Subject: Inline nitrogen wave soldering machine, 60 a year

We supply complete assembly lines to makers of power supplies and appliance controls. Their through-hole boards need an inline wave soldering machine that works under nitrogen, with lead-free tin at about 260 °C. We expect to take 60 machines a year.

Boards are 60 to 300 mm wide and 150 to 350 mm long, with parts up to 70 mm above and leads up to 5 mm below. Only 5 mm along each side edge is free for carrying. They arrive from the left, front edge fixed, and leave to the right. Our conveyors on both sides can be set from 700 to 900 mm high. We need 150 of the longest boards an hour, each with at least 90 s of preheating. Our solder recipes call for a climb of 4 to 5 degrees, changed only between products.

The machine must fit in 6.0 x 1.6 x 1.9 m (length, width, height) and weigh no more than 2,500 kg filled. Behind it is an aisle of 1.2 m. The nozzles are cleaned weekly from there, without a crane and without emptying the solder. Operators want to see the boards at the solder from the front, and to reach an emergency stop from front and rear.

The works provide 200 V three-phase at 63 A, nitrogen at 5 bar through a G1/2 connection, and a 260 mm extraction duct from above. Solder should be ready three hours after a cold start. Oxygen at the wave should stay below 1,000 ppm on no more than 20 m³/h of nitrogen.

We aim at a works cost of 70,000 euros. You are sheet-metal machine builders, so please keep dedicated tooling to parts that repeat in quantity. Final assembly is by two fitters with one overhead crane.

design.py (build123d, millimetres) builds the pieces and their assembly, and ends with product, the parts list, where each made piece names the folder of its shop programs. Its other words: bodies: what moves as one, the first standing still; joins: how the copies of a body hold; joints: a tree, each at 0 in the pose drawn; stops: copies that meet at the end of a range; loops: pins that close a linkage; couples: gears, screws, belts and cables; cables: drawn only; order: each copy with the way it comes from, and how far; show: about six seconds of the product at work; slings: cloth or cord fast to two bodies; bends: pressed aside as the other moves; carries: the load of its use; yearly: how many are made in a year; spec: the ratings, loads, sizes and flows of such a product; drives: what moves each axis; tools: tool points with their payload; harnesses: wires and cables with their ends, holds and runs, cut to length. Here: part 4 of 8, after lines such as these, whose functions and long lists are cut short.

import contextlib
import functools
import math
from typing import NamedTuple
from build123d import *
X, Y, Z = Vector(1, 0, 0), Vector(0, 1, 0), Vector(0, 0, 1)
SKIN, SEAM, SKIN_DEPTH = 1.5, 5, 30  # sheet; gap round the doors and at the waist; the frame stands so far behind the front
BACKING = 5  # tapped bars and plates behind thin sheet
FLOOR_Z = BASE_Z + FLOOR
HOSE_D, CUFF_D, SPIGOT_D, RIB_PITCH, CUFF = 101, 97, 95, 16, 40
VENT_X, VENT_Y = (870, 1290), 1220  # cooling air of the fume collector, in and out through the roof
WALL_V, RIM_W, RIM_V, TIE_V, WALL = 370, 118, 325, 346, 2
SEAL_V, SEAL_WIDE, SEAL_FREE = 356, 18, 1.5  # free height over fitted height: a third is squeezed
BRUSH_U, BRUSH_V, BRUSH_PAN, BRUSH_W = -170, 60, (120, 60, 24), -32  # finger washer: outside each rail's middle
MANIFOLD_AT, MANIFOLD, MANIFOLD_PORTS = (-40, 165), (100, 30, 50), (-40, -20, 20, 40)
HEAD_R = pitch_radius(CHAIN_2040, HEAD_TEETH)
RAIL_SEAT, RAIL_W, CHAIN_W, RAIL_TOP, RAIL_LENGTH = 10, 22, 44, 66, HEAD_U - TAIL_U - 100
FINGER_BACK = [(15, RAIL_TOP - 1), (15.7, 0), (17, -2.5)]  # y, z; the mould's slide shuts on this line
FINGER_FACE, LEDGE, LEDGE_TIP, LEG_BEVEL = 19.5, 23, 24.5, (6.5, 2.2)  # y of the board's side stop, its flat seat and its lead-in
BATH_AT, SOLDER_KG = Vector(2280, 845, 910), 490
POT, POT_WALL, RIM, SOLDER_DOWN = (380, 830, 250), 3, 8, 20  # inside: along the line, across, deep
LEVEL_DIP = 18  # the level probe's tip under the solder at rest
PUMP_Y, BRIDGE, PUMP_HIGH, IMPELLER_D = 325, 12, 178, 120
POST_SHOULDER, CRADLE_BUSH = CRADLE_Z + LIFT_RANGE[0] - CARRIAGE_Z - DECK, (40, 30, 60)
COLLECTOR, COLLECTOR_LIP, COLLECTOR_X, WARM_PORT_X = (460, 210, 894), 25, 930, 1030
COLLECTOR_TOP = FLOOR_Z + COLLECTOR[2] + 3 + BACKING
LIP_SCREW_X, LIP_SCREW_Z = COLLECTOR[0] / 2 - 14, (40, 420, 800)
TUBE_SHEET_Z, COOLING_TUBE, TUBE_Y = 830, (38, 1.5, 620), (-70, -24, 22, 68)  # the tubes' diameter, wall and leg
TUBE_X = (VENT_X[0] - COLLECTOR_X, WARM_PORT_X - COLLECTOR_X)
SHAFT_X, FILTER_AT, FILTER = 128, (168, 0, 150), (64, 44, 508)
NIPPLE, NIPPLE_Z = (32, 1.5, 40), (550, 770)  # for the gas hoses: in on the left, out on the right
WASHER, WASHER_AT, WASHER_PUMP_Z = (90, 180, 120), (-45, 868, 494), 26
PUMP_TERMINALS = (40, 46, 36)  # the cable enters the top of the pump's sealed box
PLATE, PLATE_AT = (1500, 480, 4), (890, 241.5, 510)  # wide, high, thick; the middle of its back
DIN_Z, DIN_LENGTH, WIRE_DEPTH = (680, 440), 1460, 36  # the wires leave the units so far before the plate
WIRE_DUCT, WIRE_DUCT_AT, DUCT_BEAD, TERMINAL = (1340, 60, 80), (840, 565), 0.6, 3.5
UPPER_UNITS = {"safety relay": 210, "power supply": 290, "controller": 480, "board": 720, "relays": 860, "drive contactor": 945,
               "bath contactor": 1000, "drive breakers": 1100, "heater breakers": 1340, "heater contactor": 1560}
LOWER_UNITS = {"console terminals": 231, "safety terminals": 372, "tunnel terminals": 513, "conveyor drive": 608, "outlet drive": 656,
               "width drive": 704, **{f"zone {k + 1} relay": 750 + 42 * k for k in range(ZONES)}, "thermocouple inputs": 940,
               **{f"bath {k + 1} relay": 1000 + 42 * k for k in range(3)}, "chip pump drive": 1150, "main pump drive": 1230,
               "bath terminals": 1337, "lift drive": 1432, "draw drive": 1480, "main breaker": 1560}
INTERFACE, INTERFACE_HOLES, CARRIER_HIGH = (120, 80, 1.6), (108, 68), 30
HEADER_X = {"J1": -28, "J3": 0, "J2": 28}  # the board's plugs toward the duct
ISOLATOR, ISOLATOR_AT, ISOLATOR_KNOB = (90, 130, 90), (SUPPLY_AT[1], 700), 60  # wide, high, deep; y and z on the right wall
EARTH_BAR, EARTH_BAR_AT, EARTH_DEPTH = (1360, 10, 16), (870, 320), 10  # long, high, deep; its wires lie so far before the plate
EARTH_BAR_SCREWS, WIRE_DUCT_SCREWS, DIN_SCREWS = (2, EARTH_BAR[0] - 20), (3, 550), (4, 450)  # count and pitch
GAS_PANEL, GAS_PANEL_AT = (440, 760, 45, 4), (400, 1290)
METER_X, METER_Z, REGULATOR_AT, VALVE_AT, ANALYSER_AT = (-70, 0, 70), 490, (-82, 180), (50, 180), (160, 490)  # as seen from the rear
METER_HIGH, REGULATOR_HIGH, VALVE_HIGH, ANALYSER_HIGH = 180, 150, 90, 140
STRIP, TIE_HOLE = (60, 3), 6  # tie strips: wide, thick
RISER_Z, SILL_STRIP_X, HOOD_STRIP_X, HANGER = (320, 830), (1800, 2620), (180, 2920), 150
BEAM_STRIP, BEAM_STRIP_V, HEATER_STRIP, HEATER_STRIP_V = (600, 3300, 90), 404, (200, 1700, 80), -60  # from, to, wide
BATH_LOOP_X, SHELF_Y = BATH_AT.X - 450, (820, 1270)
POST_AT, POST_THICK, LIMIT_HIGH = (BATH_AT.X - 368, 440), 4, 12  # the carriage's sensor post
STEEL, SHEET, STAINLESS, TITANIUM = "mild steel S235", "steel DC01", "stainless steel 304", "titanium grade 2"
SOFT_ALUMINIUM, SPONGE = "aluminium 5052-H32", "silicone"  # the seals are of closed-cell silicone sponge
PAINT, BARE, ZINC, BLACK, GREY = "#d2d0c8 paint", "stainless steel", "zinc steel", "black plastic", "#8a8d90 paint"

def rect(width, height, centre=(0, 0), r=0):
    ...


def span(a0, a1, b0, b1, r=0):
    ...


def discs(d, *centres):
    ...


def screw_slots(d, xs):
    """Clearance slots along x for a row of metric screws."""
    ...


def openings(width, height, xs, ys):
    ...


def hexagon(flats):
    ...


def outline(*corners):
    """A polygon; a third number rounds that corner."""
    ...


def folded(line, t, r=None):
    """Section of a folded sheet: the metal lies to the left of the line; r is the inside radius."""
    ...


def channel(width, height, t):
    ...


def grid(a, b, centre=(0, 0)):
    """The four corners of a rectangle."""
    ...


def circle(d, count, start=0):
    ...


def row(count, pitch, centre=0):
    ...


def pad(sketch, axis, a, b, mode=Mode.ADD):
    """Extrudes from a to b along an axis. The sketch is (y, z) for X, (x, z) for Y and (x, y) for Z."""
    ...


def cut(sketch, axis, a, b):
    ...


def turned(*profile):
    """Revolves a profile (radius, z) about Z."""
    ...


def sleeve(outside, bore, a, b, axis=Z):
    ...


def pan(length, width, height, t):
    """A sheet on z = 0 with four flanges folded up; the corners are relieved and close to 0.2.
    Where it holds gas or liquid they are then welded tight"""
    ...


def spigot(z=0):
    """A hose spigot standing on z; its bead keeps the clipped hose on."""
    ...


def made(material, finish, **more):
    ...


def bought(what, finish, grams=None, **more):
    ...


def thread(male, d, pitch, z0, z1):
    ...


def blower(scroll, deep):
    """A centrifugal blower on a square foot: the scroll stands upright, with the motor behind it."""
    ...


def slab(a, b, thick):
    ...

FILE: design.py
@made(STAINLESS, BARE)
def make_collector_sill():
    """Closes the seal's seat between the shell's lips."""
    with BuildPart() as p:
        pad(rect(COLLECTOR[0] - 2 * COLLECTOR_LIP, WALL), Z, 0, COLLECTOR_LIP)
    return p.part


@made(STAINLESS, BARE)
def make_lip_bar():
    with BuildPart() as p:
        pad(span(-10, 10, -BACKING, 0), Z, LIP_SCREW_Z[0] - 20, LIP_SCREW_Z[-1] + 20)
    return p.part


@made(STAINLESS, BARE)
def make_header_back():
    with BuildPart() as p:
        pad(rect(COLLECTOR[0] - 2 * COLLECTOR_LIP, WALL), Z, 0, COLLECTOR[2] - TUBE_SHEET_Z)
    return p.part


@made(STAINLESS, BARE)
def make_collector_top():
    with BuildPart() as p:
        pad(rect(*COLLECTOR[:2], r=4) - discs(SPIGOT_D - 4, (WARM_PORT_X - COLLECTOR_X, 0)) - discs(60, (VENT_X[0] - COLLECTOR_X, 0)), Z, -BACKING, 0)
    return p.part


@made(STAINLESS, BARE)
def make_collector_cover():
    return slab(COLLECTOR[0] - 8, COLLECTOR[2] - 4, WALL)


@made(SPONGE, "grey rubber")
def make_collector_seal():
    """A frame, with a limb that lies on the filter shaft's edge so that no gas passes round the filter. Its y runs downward."""
    wide, high, floor = COLLECTOR[0] - 2 * COLLECTOR_LIP, COLLECTOR[2] - 2 * COLLECTOR_LIP, (COLLECTOR_TOP - FLOOR_Z) / 2 - FILTER_AT[2] + 1
    outer, inner = (span(SHAFT_X + 1 - more, wide, -high, floor + more) for more in (SEAL_WIDE / 2, -SEAL_WIDE / 2))
    with BuildPart() as p:
        add(slab(COLLECTOR[0] - 8, COLLECTOR[2] - 4, SEAL_FREE * WALL))
        for window in (rect(wide, high, r=4) - outer, rect(wide, high, r=4) & inner):
            cut(window, Z, 0, SEAL_FREE * WALL)
    return p.part


@made(STAINLESS, BARE)
def make_tube_sheet():
    """Parts the cooling air above it from the tunnel's gas."""
    half, back = COLLECTOR[0] / 2 - WALL, COLLECTOR[1] / 2 - WALL
    with BuildPart() as p:
        pad(span(-half, half, -back, back - WALL, WALL) + span(23 - half, half - 23, 0, back), Z, 0, 3)
        cut(discs(COOLING_TUBE[0] + 0.2, *[(x, y) for x in TUBE_X for y in TUBE_Y]), Z, 0, 3)
    return p.part


@made(STAINLESS, BARE)
def make_header_wall():
    """Sends the air down one leg of the tubes and up the other."""
    with BuildPart() as p:
        pad(span(WALL - COLLECTOR[1] / 2, COLLECTOR[1] / 2 - 2 * WALL, 0, COLLECTOR[2] - TUBE_SHEET_Z), X, -WALL / 2, WALL / 2)
    return p.part


@made(STAINLESS, BARE)
def make_cooling_tube():
    """The flux condenses on it and drips into the tray."""
    (d, wall, leg), (left, right) = COOLING_TUBE, TUBE_X
    with BuildPart() as p:
        with BuildLine(Plane.XZ) as path:
            Line((left, 0), (left, -leg))
            TangentArc((left, -leg), (right, -leg), tangent=(0, -1))
            Line((right, -leg), (right, 0))
        sweep(discs(d, (left, 0)) - discs(d - 2 * wall, (left, 0)), path.line)
    return p.part


@made(STAINLESS, BARE)
def make_filter_shaft():
    """The cooled gas rises through the hole in its floor into the filter."""
    with BuildPart() as p:
        pad(folded([(SHAFT_X, TUBE_SHEET_Z), (SHAFT_X, FILTER_AT[2] - WALL), (COLLECTOR[0] / 2 - WALL, FILTER_AT[2] - WALL)], WALL),
            Y, WALL - COLLECTOR[1] / 2, COLLECTOR[1] / 2 - WALL)
        cut(discs(FILTER[1], FILTER_AT[:2]), Z, 0, FILTER_AT[2])
        cut(rect(8, 8, (COLLECTOR[0] / 2, -COLLECTOR[1] / 2)) + rect(50, 19, (COLLECTOR[0] / 2, COLLECTOR[1] / 2)), Z, 0, FILTER_AT[2])
    return p.part


@bought("pleated stainless filter cartridge 64 x 508, 10 micron, with plug-in end", BARE, 900)
def make_flux_filter():
    d, neck, length = FILTER
    with BuildPart() as p:
        turned((18, -15), (neck / 2 - 0.2, -15), (neck / 2 - 0.2, 0), (d / 2, 0), (d / 2, 10), (18, 10))
        pad(Sketch([(Rot(0, 0, 15 * k) * span(19, d / 2 - 1, -0.8, 0.8)).face() for k in range(24)]), Z, 10, length - 10)
        pad(discs(d), Z, length - 10, length)
    return p.part


@made(STAINLESS, BARE)
def make_flux_tray():
    with BuildPart() as p:
        pan(COLLECTOR[0] - 56, COLLECTOR[1] - 14, 60, SKIN)
    return p.part


@made(STAINLESS, BARE)
def make_gas_nipple():
    """Its flange spreads the hose's pull over the thin wall."""
    with BuildPart() as p:
        pad(discs(NIPPLE[0]), Z, 0, NIPPLE[2])
        pad(discs(50), Z, 0, 3)
        cut(discs(NIPPLE[0] - 2 * NIPPLE[1]), Z, 0, NIPPLE[2])
    return p.part


@bought("end cuff of hose 38x32 with worm drive clip 32-50", "black rubber", 35, material="silicone")
def make_hose_cuff():
    with BuildPart() as p:
        pad(discs(NIPPLE[0] + 6), Z, 10, NIPPLE[2])
        pad(discs(NIPPLE[0] + 8) + rect(18, 8, (0, NIPPLE[0] / 2 + 6), 2), Z, 16, 25)
        cut(discs(NIPPLE[0]), Z, 0, NIPPLE[2])
    return p.part


@bought("centrifugal blower 200 V 40 W, with spigot 95", "black paint", 3300)
def make_air_blower():
    with BuildPart() as p:
        blower(130, 100)
        turned((0, 70), (52, 70), (52, 125), (0, 125))
        spigot(125)
        cut(discs(60), Z, 0, 125)
    return p.part


@made(SHEET, PAINT)
def make_washer_box():
    """A pocket on the wall, open above; drawn as it is folded, face down."""
    deep, wide, high = WASHER
    with BuildPart() as p:
        pan(wide, 2 * high, deep, WALL)
        cut(span(-wide, wide, 0, high), Z, 0, deep)
    return p.part


@made(STEEL, PAINT)
def make_pump_plate():
    return slab(64, 42, BACKING)


@bought("solvent canister 2 litres, with vented cap and dip tube", "white plastic", 150, material="HDPE")
def make_washer_canister():
    with BuildPart() as p:
        pad(rect(WASHER[0] - 16, WASHER[1] - 9, r=12), Z, 0, 170)
        pad(discs(40, (0, -50)), Z, 170, 185)
    return p.part


@bought("self-priming metering pump 24 V 12 W, 0.05 l/min, for solvent, brushless, with sealed terminal box", GREY, 1200)
def make_washer_pump():
    """It gives less than the brush pans drain by gravity."""
    with BuildPart() as p:
        pad(span(-30, 30, -12, 74, 4), Z, 0, 3)
        pad(discs(62, (0, 32)) + span(-10, 10, 0, 20), X, -45, 70)
        pad(discs(50, (0, 32)), X, -80, -45)
        pad(rect(40, 32, PUMP_TERMINALS[::2], 4), Y, 0, PUMP_TERMINALS[1])
    return p.part


@bought("bulkhead manifold, two channels with three push-in ports 6 each", "white plastic", 190, material="PP")
def make_washer_manifold():
    with BuildPart() as p:
        pad(rect(*MANIFOLD[:2], r=3), Z, 0, MANIFOLD[2])
        pad(discs(28), Z, -26, 0)
    return p.part


@made(STAINLESS, BARE)
def make_brush_pan():
    """The brushes' block is bedded on its floor in sealant"""
    with BuildPart() as p:
        pan(*BRUSH_PAN, SKIN)
        cut(rect(41, 17, r=4), Z, 0, SKIN)
    return p.part


@made(STAINLESS, BARE)
def make_brush_hanger():
    face = BRUSH_V - BRUSH_PAN[1] / 2
    with BuildPart() as p:
        pad(folded([(face, BRUSH_W + 6), (face, RAIL_W), (8, RAIL_W)], WALL), X, -25, 25)
    return p.part


@bought("pair of strip brushes 100 long on a block with feed and drain ports 6", BLACK, 70, material="PP bristles")
def make_finger_brushes():
    """The bristles reach 1 into the legs' path from both sides, and sweep the ledges. The solvent wells out of their tops."""
    back, face, tip = (y + HEAD_R - BRUSH_V for y in (FINGER_BACK[1][0] + 1, FINGER_FACE - 1, LEDGE_TIP - 1))
    ledge = -BRUSH_W - SKIN - 1
    with BuildPart() as p:
        pad(rect(100, 40, r=3), Z, 0, 14)
        pad(rect(40, 16, r=4), Z, -18, 0)
        pad(outline((-10, 14), (-18, 14), (-14, 46), (back, 46), (back, 26)), X, -48, 48)
        pad(outline((10, 14), (18, 14), (14, 46), (face - 0.5, 46), (face, ledge), (tip, ledge), (tip, 26)), X, -48, 48)
        cut(discs(2, *[(x, y) for x in row(3, 30) for y in row(2, 23)]), Z, 14, 46)
    return p.part


@made(SHEET, PAINT)
def make_gas_panel():
    """A pan that stands on its lower flange; the instruments are on its back."""
    with BuildPart() as p:
        pan(*GAS_PANEL)
        cut(discs(24, *[(-x, z - GAS_PANEL[1] / 2) for x, z in (VALVE_AT, ANALYSER_AT)]), Z, 0, GAS_PANEL[3])
    return p.part


def fixing_ears(high):
    """The back strap of an instrument, which stands out above and below."""
    pad(rect(26, high + 28, r=3), Z, 0, 3)


@bought("nitrogen flow meter 10-100 l/min with needle valve", "clear", 380)
def make_flow_meter():
    half = METER_HIGH / 2
    with BuildPart() as p:
        fixing_ears(METER_HIGH)
        pad(rect(34, METER_HIGH, r=3), Z, 0, 36)
        cut(span(-11, 11, 44 - half, half - 18), Z, 22, 36)
        pad(discs(16, (0, 24)), Y, 44 - half, half - 18)  # sight tube
        pad(discs(20, (0, 22 - half)), Z, 36, 58)
    return p.part


@bought("filter regulator G1/2, 0.5-7 bar, with gauge", "aluminium", 650)
def make_gas_regulator():
    half = REGULATOR_HIGH / 2
    with BuildPart() as p:
        fixing_ears(REGULATOR_HIGH)
        pad(rect(70, 50, r=3), Z, 0, 62)
        pad(discs(46, (0, 34)), Y, -half, 0)  # filter bowl
        fillet(p.edges().filter_by(GeomType.CIRCLE).sort_by_distance((0, -half, 57))[0], 12)
        pad(discs(40, (0, 34)), Y, 0, 45)
        pad(Pos(0, 34) * (discs(34) - discs(6, *circle(37, 8))), Y, 45, half)  # setting knob
        sleeve(44, 39, 62, 82)
        pad(discs(40), Z, 62, 80)  # gauge
    return p.part


@bought("solenoid valve G1/2 with three outlets, 24 V 7 W, shut without current", "brass", 520)
def make_gas_valve():
    with BuildPart() as p:
        fixing_ears(VALVE_HIGH)
        pad(rect(60, VALVE_HIGH, r=3), Z, 0, 38)
        pad(rect(32, 40, r=6), Z, 38, 74)  # coil
        pad(hexagon(14), Z, 74, 80)
    return p.part


@bought("zirconia oxygen transmitter with sampling pump, 24 V 15 W, 4-20 mA", "grey plastic", 900)
def make_oxygen_analyser():
    with BuildPart() as p:
        fixing_ears(ANALYSER_HIGH)
        pad(rect(80, ANALYSER_HIGH, r=3), Z, 0, 60)
        cut(rect(60, 28, (0, 36)) + discs(10, *[(x, 4) for x in row(3, 22)]), Z, 59, 60)  # display and keys
        cut(openings(50, 2, [0], row(5, 6, -42)), Z, 57, 60)
    return p.part


@bought("bulkhead union G1/2 female, M28x1.5 neck, for hose 12x8", "nickel",
        threads=thread(True, 28, 1.5, 0, -16) + thread(False, 20.955, 1.814, 18, 2))
def make_gas_inlet():
    with BuildPart() as p:
        pad(hexagon(32), Z, 0, 18)
        turned((0, 0), (14, 0), (14, -16), (10, -16), (10, -34), (0, -34))
        cut(discs(20.955), Z, 2, 18)  # G1/2, ISO 228
        cut(discs(6), Z, -34, 2)
    return p.part


@bought("lock nut M28x1.5", "nickel", threads=thread(False, 28, 1.5, 0, 6))
def make_union_nut():
    with BuildPart() as p:
        pad(hexagon(36) - discs(28), Z, 0, 6)
    return p.part


# ---------------------------------------------------------------- electrics

@made("galvanised steel DX51D", ZINC)
def make_mounting_plate():
    with BuildPart() as p:
        pad(channel(PLATE[1], 20, PLATE[2]), X, -PLATE[0] / 2, PLATE[0] / 2)
    return p.part


@bought(f"top-hat rail 35 x 7.5 x {DIN_LENGTH}", ZINC, 490)
def make_din_rail():
    with BuildPart() as p:
        pad(span(-13.5, 13.5, 0, 7.5) + span(-17.5, 17.5, 6.5, 7.5) - span(-12.5, 12.5, 1, 7.5), X, -DIN_LENGTH / 2, DIN_LENGTH / 2)
        cut(screw_slots(4, row(*DIN_SCREWS)), Z, 0, 1)
    return p.part


def on_rail(wide, high, deep, shoulder=None, nose=45):
    """The case of a unit that clips onto a top-hat rail; from its shoulders on, only its nose stands out. All have finger-safe terminals, IP20."""
    pad(span(-high / 2, high / 2, 4.5, shoulder or deep) + span(-nose / 2, nose / 2, 10, deep)
        - span(-17.5, 17.5, 6.5, 7.5) - span(-16.7, 16.7, 4.5, 6.5), X, -wide / 2, wide / 2)


def terminal_wells(count, pitch, ys, z):
    """Where a screwdriver reaches a unit's terminals."""
    cut(openings(0.6 * pitch, 0.6 * pitch, row(count, pitch), ys), Z, z - 4, z)


@bought("enclosed load-break isolator, three poles, 200 V 80 A, with earth terminal and lockable handle, for panel mounting", "#c0283c plastic", 900)
def make_isolator():
    """Its handle stands outside the right wall; with it off, the whole electrical plate is dead."""
    wide, high, deep = ISOLATOR
    with BuildPart() as p:
        pad(rect(wide, high, r=6), Z, -deep, 0)
        pad(discs(ISOLATOR_KNOB), Z, 0, 12)
        pad(rect(14, ISOLATOR_KNOB - 4, r=5), Z, 12, 34)
        cut(discs(7, (16, 23)), X, -7, 7)  # for a padlock
    return p.part


@bought("brass earth bar 10 x 16 x 1360, with a screw terminal for each wire, to 16 mm2", "brass", 1750)
def make_earth_bar():
    long, high, deep = EARTH_BAR
    with BuildPart() as p:
        pad(rect(long, high), Z, 0, deep)
        cut(discs(5, *[(x, 0) for x in row(53, 25)]), Z, deep - 2, deep)
        cut(screw_slots(6, row(*EARTH_BAR_SCREWS)), Z, 0, deep)
    return p.part


@bought("earth leakage breaker with lockable handle, three poles, 200 V 63 A, with earth terminal, rail clip", "grey plastic", 1400)
def make_main_breaker():
    with BuildPart() as p:
        on_rail(90, 130, 84, 75, 80)
        terminal_wells(4, 20, row(2, 106), 75)
        pad(discs(60), Z, 84, 90)
        pad(rect(14, 66, r=5), Z, 90, 112)
        cut(discs(7, (20, 101)), X, -7, 7)  # for a padlock
    return p.part


def contactor(wide, high, deep, pitch):
    shoulder = 0.75 * deep
    with BuildPart() as p:
        on_rail(wide, high, deep, shoulder, high / 2)
        terminal_wells(3, pitch, row(2, 0.75 * high), shoulder)
        cut(rect(wide / 2, 8), Z, deep - 3, deep)  # shows the armature
    return p.part


@bought("contactor, three poles, 200 V 65 A, coil 24 V, rail clip", "grey plastic", 1100)
def make_heater_contactor():
    return contactor(88, 106, 112, 20)


@bought("safety contactor, three poles, 200 V 18 A, coil 24 V, with mirror contact, rail clip", "grey plastic", 480)
def make_drive_contactor():
    return contactor(45, 80, 96, 12)


@bought("inverter 200 V 0.4 kW with safe torque off, rail clip", BLACK, 900)
def make_pump_inverter():
    with BuildPart() as p:
        on_rail(68, 128, 118, 100, 84)
        cut(openings(4, 14, row(8, 8), [19]), Y, -64, 64)  # heat sink
        cut(rect(48, 18, (0, 24)) + openings(12, 8, row(3, 18), row(2, 14, -10)), Z, 117, 118)  # display and keys
        terminal_wells(7, 8, row(2, 106), 100)
    return p.part


@bought("two-pole solid-state relay 200 V 25 A on earthed heat sink, input 24 V, rail clip", BLACK, 380)
def make_heater_relay():
    with BuildPart() as p:
        on_rail(34, 100, 110, 104)
        cut(openings(10, 4, row(2, 34), row(7, 8, 48)), Y, -50, 50)  # fins
        terminal_wells(3, 10, row(2, 76), 104)
    return p.part


@bought("power supply 200 V to 24 V 5 A, rail clip", "aluminium", 600)
def make_power_supply():
    with BuildPart() as p:
        on_rail(50, 100, 120, 110, 64)
        cut(openings(6, 3, row(2, 100), row(7, 7, 78)), X, -19, 19)  # vents
        terminal_wells(4, 8, row(2, 82), 110)
    return p.part

@bought("programmable controller 24 V, 32 inputs, 32 outputs, RS-485, rail clip", "grey plastic", 1300)
def make_controller():
    with BuildPart() as p:
        on_rail(290, 90, 88, 70, 50)
        terminal_wells(36, 7.5, row(2, 70), 70)
        cut(openings(3, 2, row(16, 7.5, 60), row(2, 30)) + rect(60, 32, (-100, 0)), Z, 87, 88)  # lamps, and the flap over its ports
    return p.part


@bought("configurable safety relay 24 V, four two-channel inputs, three safe outputs, rail clip", "yellow plastic", 400)
def make_safety_relay():
    """Heat needs only the stops released; the drives need all doors shut as well.
    Lift and draw-out need the same, or the enabling button held in place of the bath doors."""
    with BuildPart() as p:
        on_rail(90, 100, 115, 90, 60)
        terminal_wells(17, 5, row(2, 80), 90)
    return p.part


@bought("reversing motor controller 200 V 90 W, rail clip", "grey plastic", 300)
def make_motor_controller():
    with BuildPart() as p:
        on_rail(45, 90, 100, 94, 56)
        terminal_wells(8, 5, row(2, 74), 94)
        cut(rect(30, 12, (0, 14)) + (discs(20, (0, -10)) - discs(16, (0, -10))), Z, 98, 100)  # display and dial
    return p.part


def breakers(poles):
    """A row of circuit breakers, each so many poles of 18 wide (DIN 43880)."""
    wide = 18 * sum(poles)
    seams = [18 * sum(poles[:k]) - wide / 2 for k in range(len(poles) + 1)]
    with BuildPart() as p:
        on_rail(wide, 80, 72, 58)
        terminal_wells(sum(poles), 18, row(2, 63), 58)
        cut(openings(0.6, 80, seams[1:-1], [0]), Z, 56, 72)
        for a, b in zip(seams, seams[1:]):
            pad(outline((-4, 72), (8, 72), (12, 80), (7, 82)), X, a + 3, b - 3)  # toggle
    return p.part


@bought("row of seven two-pole circuit breakers 200 V, four of 13 A and three of 20 A, with busbar, rail clip", "white plastic", 1600)
def make_breaker_row():
    return breakers([2] * 7)


@bought("row of circuit breakers 200 V, one three-pole 8 A and two two-pole 4 A, with busbar, rail clip", "white plastic", 900)
def make_drive_breakers():
    return breakers([3, 2, 2])


@bought("relay module, five two-pole relays 200 V 5 A, coils 24 V, rail clip", "grey plastic", 200)
def make_relay_module():
    with BuildPart() as p:
        on_rail(90, 80, 44)
        terminal_wells(12, 7, row(2, 64), 44)
        pad(openings(13, 29, row(5, 17), [0]), Z, 44, 69)
    return p.part


@bought("thermocouple input module 24 V, eight channels, RS-485, rail clip", "grey plastic", 200)
def make_thermocouple_module():
    with BuildPart() as p:
        on_rail(70, 90, 110, 104, 56)
        terminal_wells(16, 4, row(2, 74), 104)
    return p.part


@bought("board carrier 124 x 84 with four posts M4, rail clip", "green plastic", 60, material="PA6 V0")
def make_board_carrier():
    with BuildPart() as p:
        on_rail(INTERFACE[0] + 4, INTERFACE[1] + 4, CARRIER_HIGH - 10)
        pad(discs(9, *grid(*INTERFACE_HOLES)), Z, CARRIER_HIGH - 10, CARRIER_HIGH)
    return p.part


@made("FR4", "#1f7a4a plastic")
def make_interface_board():
    """Reads the solder's level and leak probes, and exchanges the ready contacts with the machines before and after."""
    with BuildPart() as p:
        pad(rect(*INTERFACE[:2]), Z, 0, INTERFACE[2])
    return p.part


@bought("row of 40 bridgeable terminals 3.5 wide, with earth terminals, rail clip", "grey plastic", 220)
def make_terminal_row():
    with BuildPart() as p:
        on_rail(40 * TERMINAL, 50, 48, 44, 14)
        terminal_wells(40, TERMINAL, row(2, 34), 44)
    return p.part


def duct_outline():
    """The cover snaps over the beads along its top."""
    half, deep = WIRE_DUCT[1] / 2, WIRE_DUCT[2]
    side = [(half, 0), (half, deep - 4), (half + DUCT_BEAD, deep - 4), (half + DUCT_BEAD, deep - 2.5), (half - 0.3, deep)]
    return outline(*side, *[(-y, z) for y, z in side[::-1]])


@bought("slotted wiring duct 60 x 80 x 1340", "grey plastic", 900, material="PVC")
def make_wiring_duct():
    """Its fingers are broken out where a unit's wires leave."""
    length, wide, deep = WIRE_DUCT
    upper = [x + a for name, x in UPPER_UNITS.items() for a in (HEADER_X.values() if name == "board" else [0])]
    with BuildPart() as p:
        pad(duct_outline() - span(1.5 - wide / 2, wide / 2 - 1.5, 2, deep), X, -length / 2, length / 2)
        cut(screw_slots(4, row(*WIRE_DUCT_SCREWS)), Z, 0, 2)
        cut(Sketch([span(x - 3, x + 3, 14, deep).face() for x in row(53, 25)]), Y, -wide / 2, wide / 2)
        for side, places in ((1, upper), (-1, LOWER_UNITS.values())):
            fingers = [x for x in row(52, 25) if min(abs(x + WIRE_DUCT_AT[0] - unit) for unit in places) < 19]
            cut(Sketch([span(x - 11, x + 11, 14, deep).face() for x in fingers]), Y, 0, side * wide / 2)
    return p.part


@bought("cover for wiring duct 60 x 1340", "grey plastic", 190, material="PVC")
def make_duct_cover():
    length, wide, deep = WIRE_DUCT
    with BuildPart() as p:
        pad(span(-wide / 2 - 2, wide / 2 + 2, deep - 7, deep + 1.5, 0.5) - duct_outline(), X, -length / 2, length / 2)
    return p.part


@bought("cable gland M40x1.5 for cables of 19 to 28", "nickel", 150, threads=thread(True, 40, 1.5, 0, -12))
def make_supply_gland():
    with BuildPart() as p:
        turned((0, -12), (20, -12), (20, 0), (22, 0), (22, 34, 6), (0, 34))
        pad(hexagon(46), Z, 0, 7)
        cut(discs(25.4), Z, -12, 34)
    return p.part


@bought("lock nut M40x1.5", "nickel", threads=thread(False, 40, 1.5, 0, 6))
def make_gland_nut():
    with BuildPart() as p:
        pad(hexagon(48) - discs(40), Z, 0, 6)
    return p.part


@bought("angled cable gland M20x1.5 with silicone seal", "nickel", 70, threads=thread(True, 20, 1.5, 0, -4))
def make_heater_gland():
    with BuildPart() as p:
        turned((0, -6), (7, -6), (7, -4), (10, -4), (10, 0), (11, 0), (11, 30, 8), (0, 30))
        pad(hexagon(24), Z, 0, 5)
        pad(discs(18, (0, 18)), Y, 0, 24)
    return p.part


@bought("grommet 10 for a hole of 16 in sheet of 1.5", "black rubber", material="rubber EPDM")
def make_wall_grommet():
    with BuildPart() as p:
        turned((5, -2.5), (10, -2.5, 2), (10, 0), (8, 0), (8, SKIN), (8.6, SKIN), (7.5, SKIN + 2.5), (5, SKIN + 2.5))
    return p.part


@bought("weld-on earth stud M6 with collar and nut", BARE, 18, material=STAINLESS)
def make_earth_stud():
    with BuildPart() as p:
        pad(discs(6), Z, 0, 20)
        pad(hexagon(12), Z, 0, 10)
        pad(hexagon(10), Z, 11.5, 16.5)
    return p.part


@bought("panel socket for the line's ready signals, four contacts, M20x1.5", BLACK, 25, threads=thread(True, 20, 1.5, 0, -12))
def make_line_socket():
    with BuildPart() as p:
        turned((0, -12), (10, -12), (10, 0), (11, 0), (11, 20), (8, 20), (8, 6), (0, 6))
        pad(hexagon(27), Z, 0, 5)
    return p.part


@bought("lock nut M20x1.5", "nickel", threads=thread(False, 20, 1.5, 0, 5))
def make_socket_nut():
    with BuildPart() as p:
        pad(hexagon(27) - discs(20), Z, 0, 5)
    return p.part


@bought("flat inductive limit switch 24 V, range 8, with lead; the one over the bath in its version for 180 C, with silicone lead", "yellow plastic", 25)
def make_limit_switch():
    with BuildPart() as p:
        pad(span(-15, 15, 0, 5.5) + span(-15, 2, 0, LIMIT_HIGH), Y, -8, 8)
    return p.part


def probe(length):
    with BuildPart() as p:
        turned((0, -length), (2, -length, 1), (2, -10), (4, -10), (4, 0), (5, 0), (5, 20), (0, 20))
        pad(hexagon(14), Z, 0, 6)
    return p.part


PROBE_NECK = thread(True, 8, 1.25, 0, -10)


@bought("type K thermocouple in a titanium sheath 4 x 110, neck M8", "titanium", 30, threads=PROBE_NECK)
def make_bath_thermocouple():
    return probe(110)


@bought("rod thermal cut-out 320 C in a titanium sheath 4 x 110, neck M8", "titanium", 30, threads=PROBE_NECK)
def make_overheat_switch():
    return probe(110)


@bought("contact probe for molten metal, titanium rod in ceramic, neck M8", "titanium", 20, threads=PROBE_NECK)
def make_contact_probe():
    """As the level probe it stays in the solder when the running waves draw the level down."""
    return probe(BRIDGE + SOLDER_DOWN + LEVEL_DIP)


def tie_strip(length, wide=STRIP[0]):
    """Is welded on by its edge; the build list gives it two holes at each tie."""
    with BuildPart() as p:
        pad(span(0, length, 0, wide), Y, 0, STRIP[1])
    return p.part


@made(SHEET, PAINT)
def make_riser_strip():
    return tie_strip(RISER_Z[1] - RISER_Z[0])


@made(SHEET, PAINT)
def make_sill_strip():
    return tie_strip(SILL_STRIP_X[1] - SILL_STRIP_X[0], 70)


@made(SHEET, PAINT)
def make_hood_strip():
    return tie_strip(HOOD_STRIP_X[1] - HOOD_STRIP_X[0])


@made(SHEET, PAINT)
def make_hose_hanger():
    return tie_strip(40, HANGER)


@made(STAINLESS, BARE)
def make_beam_strip():
    return tie_strip(BEAM_STRIP[1] - BEAM_STRIP[0], BEAM_STRIP[2])


@made(STAINLESS, BARE)
def make_heater_strip():
    return tie_strip(HEATER_STRIP[1] - HEATER_STRIP[0], HEATER_STRIP[2])


@made(STAINLESS, BARE)
def make_cable_shelf():
    """Under the cradle: carries the bath's cables from their loop round to its rear."""
    left, (front, rear) = BATH_LOOP_X - BATH_AT.X - 30, SHELF_Y
    with BuildPart() as p:
        pad(outline((left, front, 8), (-360, front, 8), (-328, front + 50), (-328, front + 170), (-345, front + 190), (-345, rear - 140),
                    (-265, rear - 60), (350, rear - 60, 8), (350, rear + 30, 8), (left, rear + 30, 60)), Z, 0, 3)
    return p.part


@made(SHEET, GREY)
def make_sensor_post():
    with BuildPart() as p:
        pad(folded([(0, POST_SHOULDER + 30), (0, 0), (72, 0)], POST_THICK), Y, -60, 50)
    return p.part


# ---------------------------------------------------------------- the build list
# Each module is put together in the fitter's order. That gives every copy its place, its body and its step.

PLACES, BODIES, JOINS, STEPS = {}, {"frame": []}, [], [[]]
JOINTS, STOPS, LOOPS, COUPLES, DRIVES, SLINGS, BENDS = [], [], [], [], [], [], []
HERE = [(Location(), "frame")]


def at(x=0, y=0, z=0, rx=0, ry=0, rz=0):
    return Location((x, y, z), (rx, ry, rz))


def facing(origin, z_dir, x_dir=None):
    return Location(Plane(origin, x_dir=x_dir, z_dir=z_dir))


def spot(p, place=None):
    """A point of the module at hand, in the machine."""
    return tuple(round(v, 4) for v in ((place or HERE[-1][0]) * Pos(Vector(p))).position)


def way(v, place=None):
    return tuple(round(c, 6) for c in (Location((0, 0, 0), (place or HERE[-1][0]).orientation) * Pos(Vector(v))).position)


@contextlib.contextmanager
def within(place=Location(), body=None):
    """Places and ways are given from this place, and what is put belongs to this body."""
    HERE.append((HERE[-1][0] * place, body or HERE[-1][1]))
    yield
    HERE.pop()


def copies(make, *places, body=None):
    first = sum(name.rpartition("-")[0] == make.name for name in PLACES) + 1
    new = {f"{make.name}-{first + k}": HERE[-1][0] * place for k, place in enumerate(places or [Location()])}
    PLACES.update(new)
    BODIES.setdefault(body or HERE[-1][1], []).extend(new)
    return list(new)


def step(names, *moves):
    """A step of the order. The moves lead from the place outward; a word instead says how it is formed in place."""
    if not moves:
        how = {}
    elif isinstance(moves[0], str):
        how = {"in_place": moves[0]}
    elif len(moves) == 1:
        how = {"from": way(moves[0].normalized()), "travel": moves[0].length}
    else:
        how = {"path": [way(move) for move in moves]}
    STEPS[-1].append({"put": list(names), **how})
    return names


def put(make, places=Location(), *moves, body=None):
    return step(copies(make, *(places if isinstance(places, list) else [places]), body=body), *moves)


@contextlib.contextmanager
def group(name, *moves):
    """What is built aside and then goes in as one."""
    STEPS.append([])
    yield
    steps = STEPS.pop()
    STEPS[-1].append({"group": name, "steps": steps})
    step(["@" + name], *moves)


def join(kind, these, *others):
    """Joins two lists of copies in turn; the shorter one is repeated."""
    for those in others:
        JOINS.extend([these[k % len(these)], those[k % len(those)], kind] for k in range(max(len(these), len(those))))
    return these


weld = functools.partial(join, "weld")
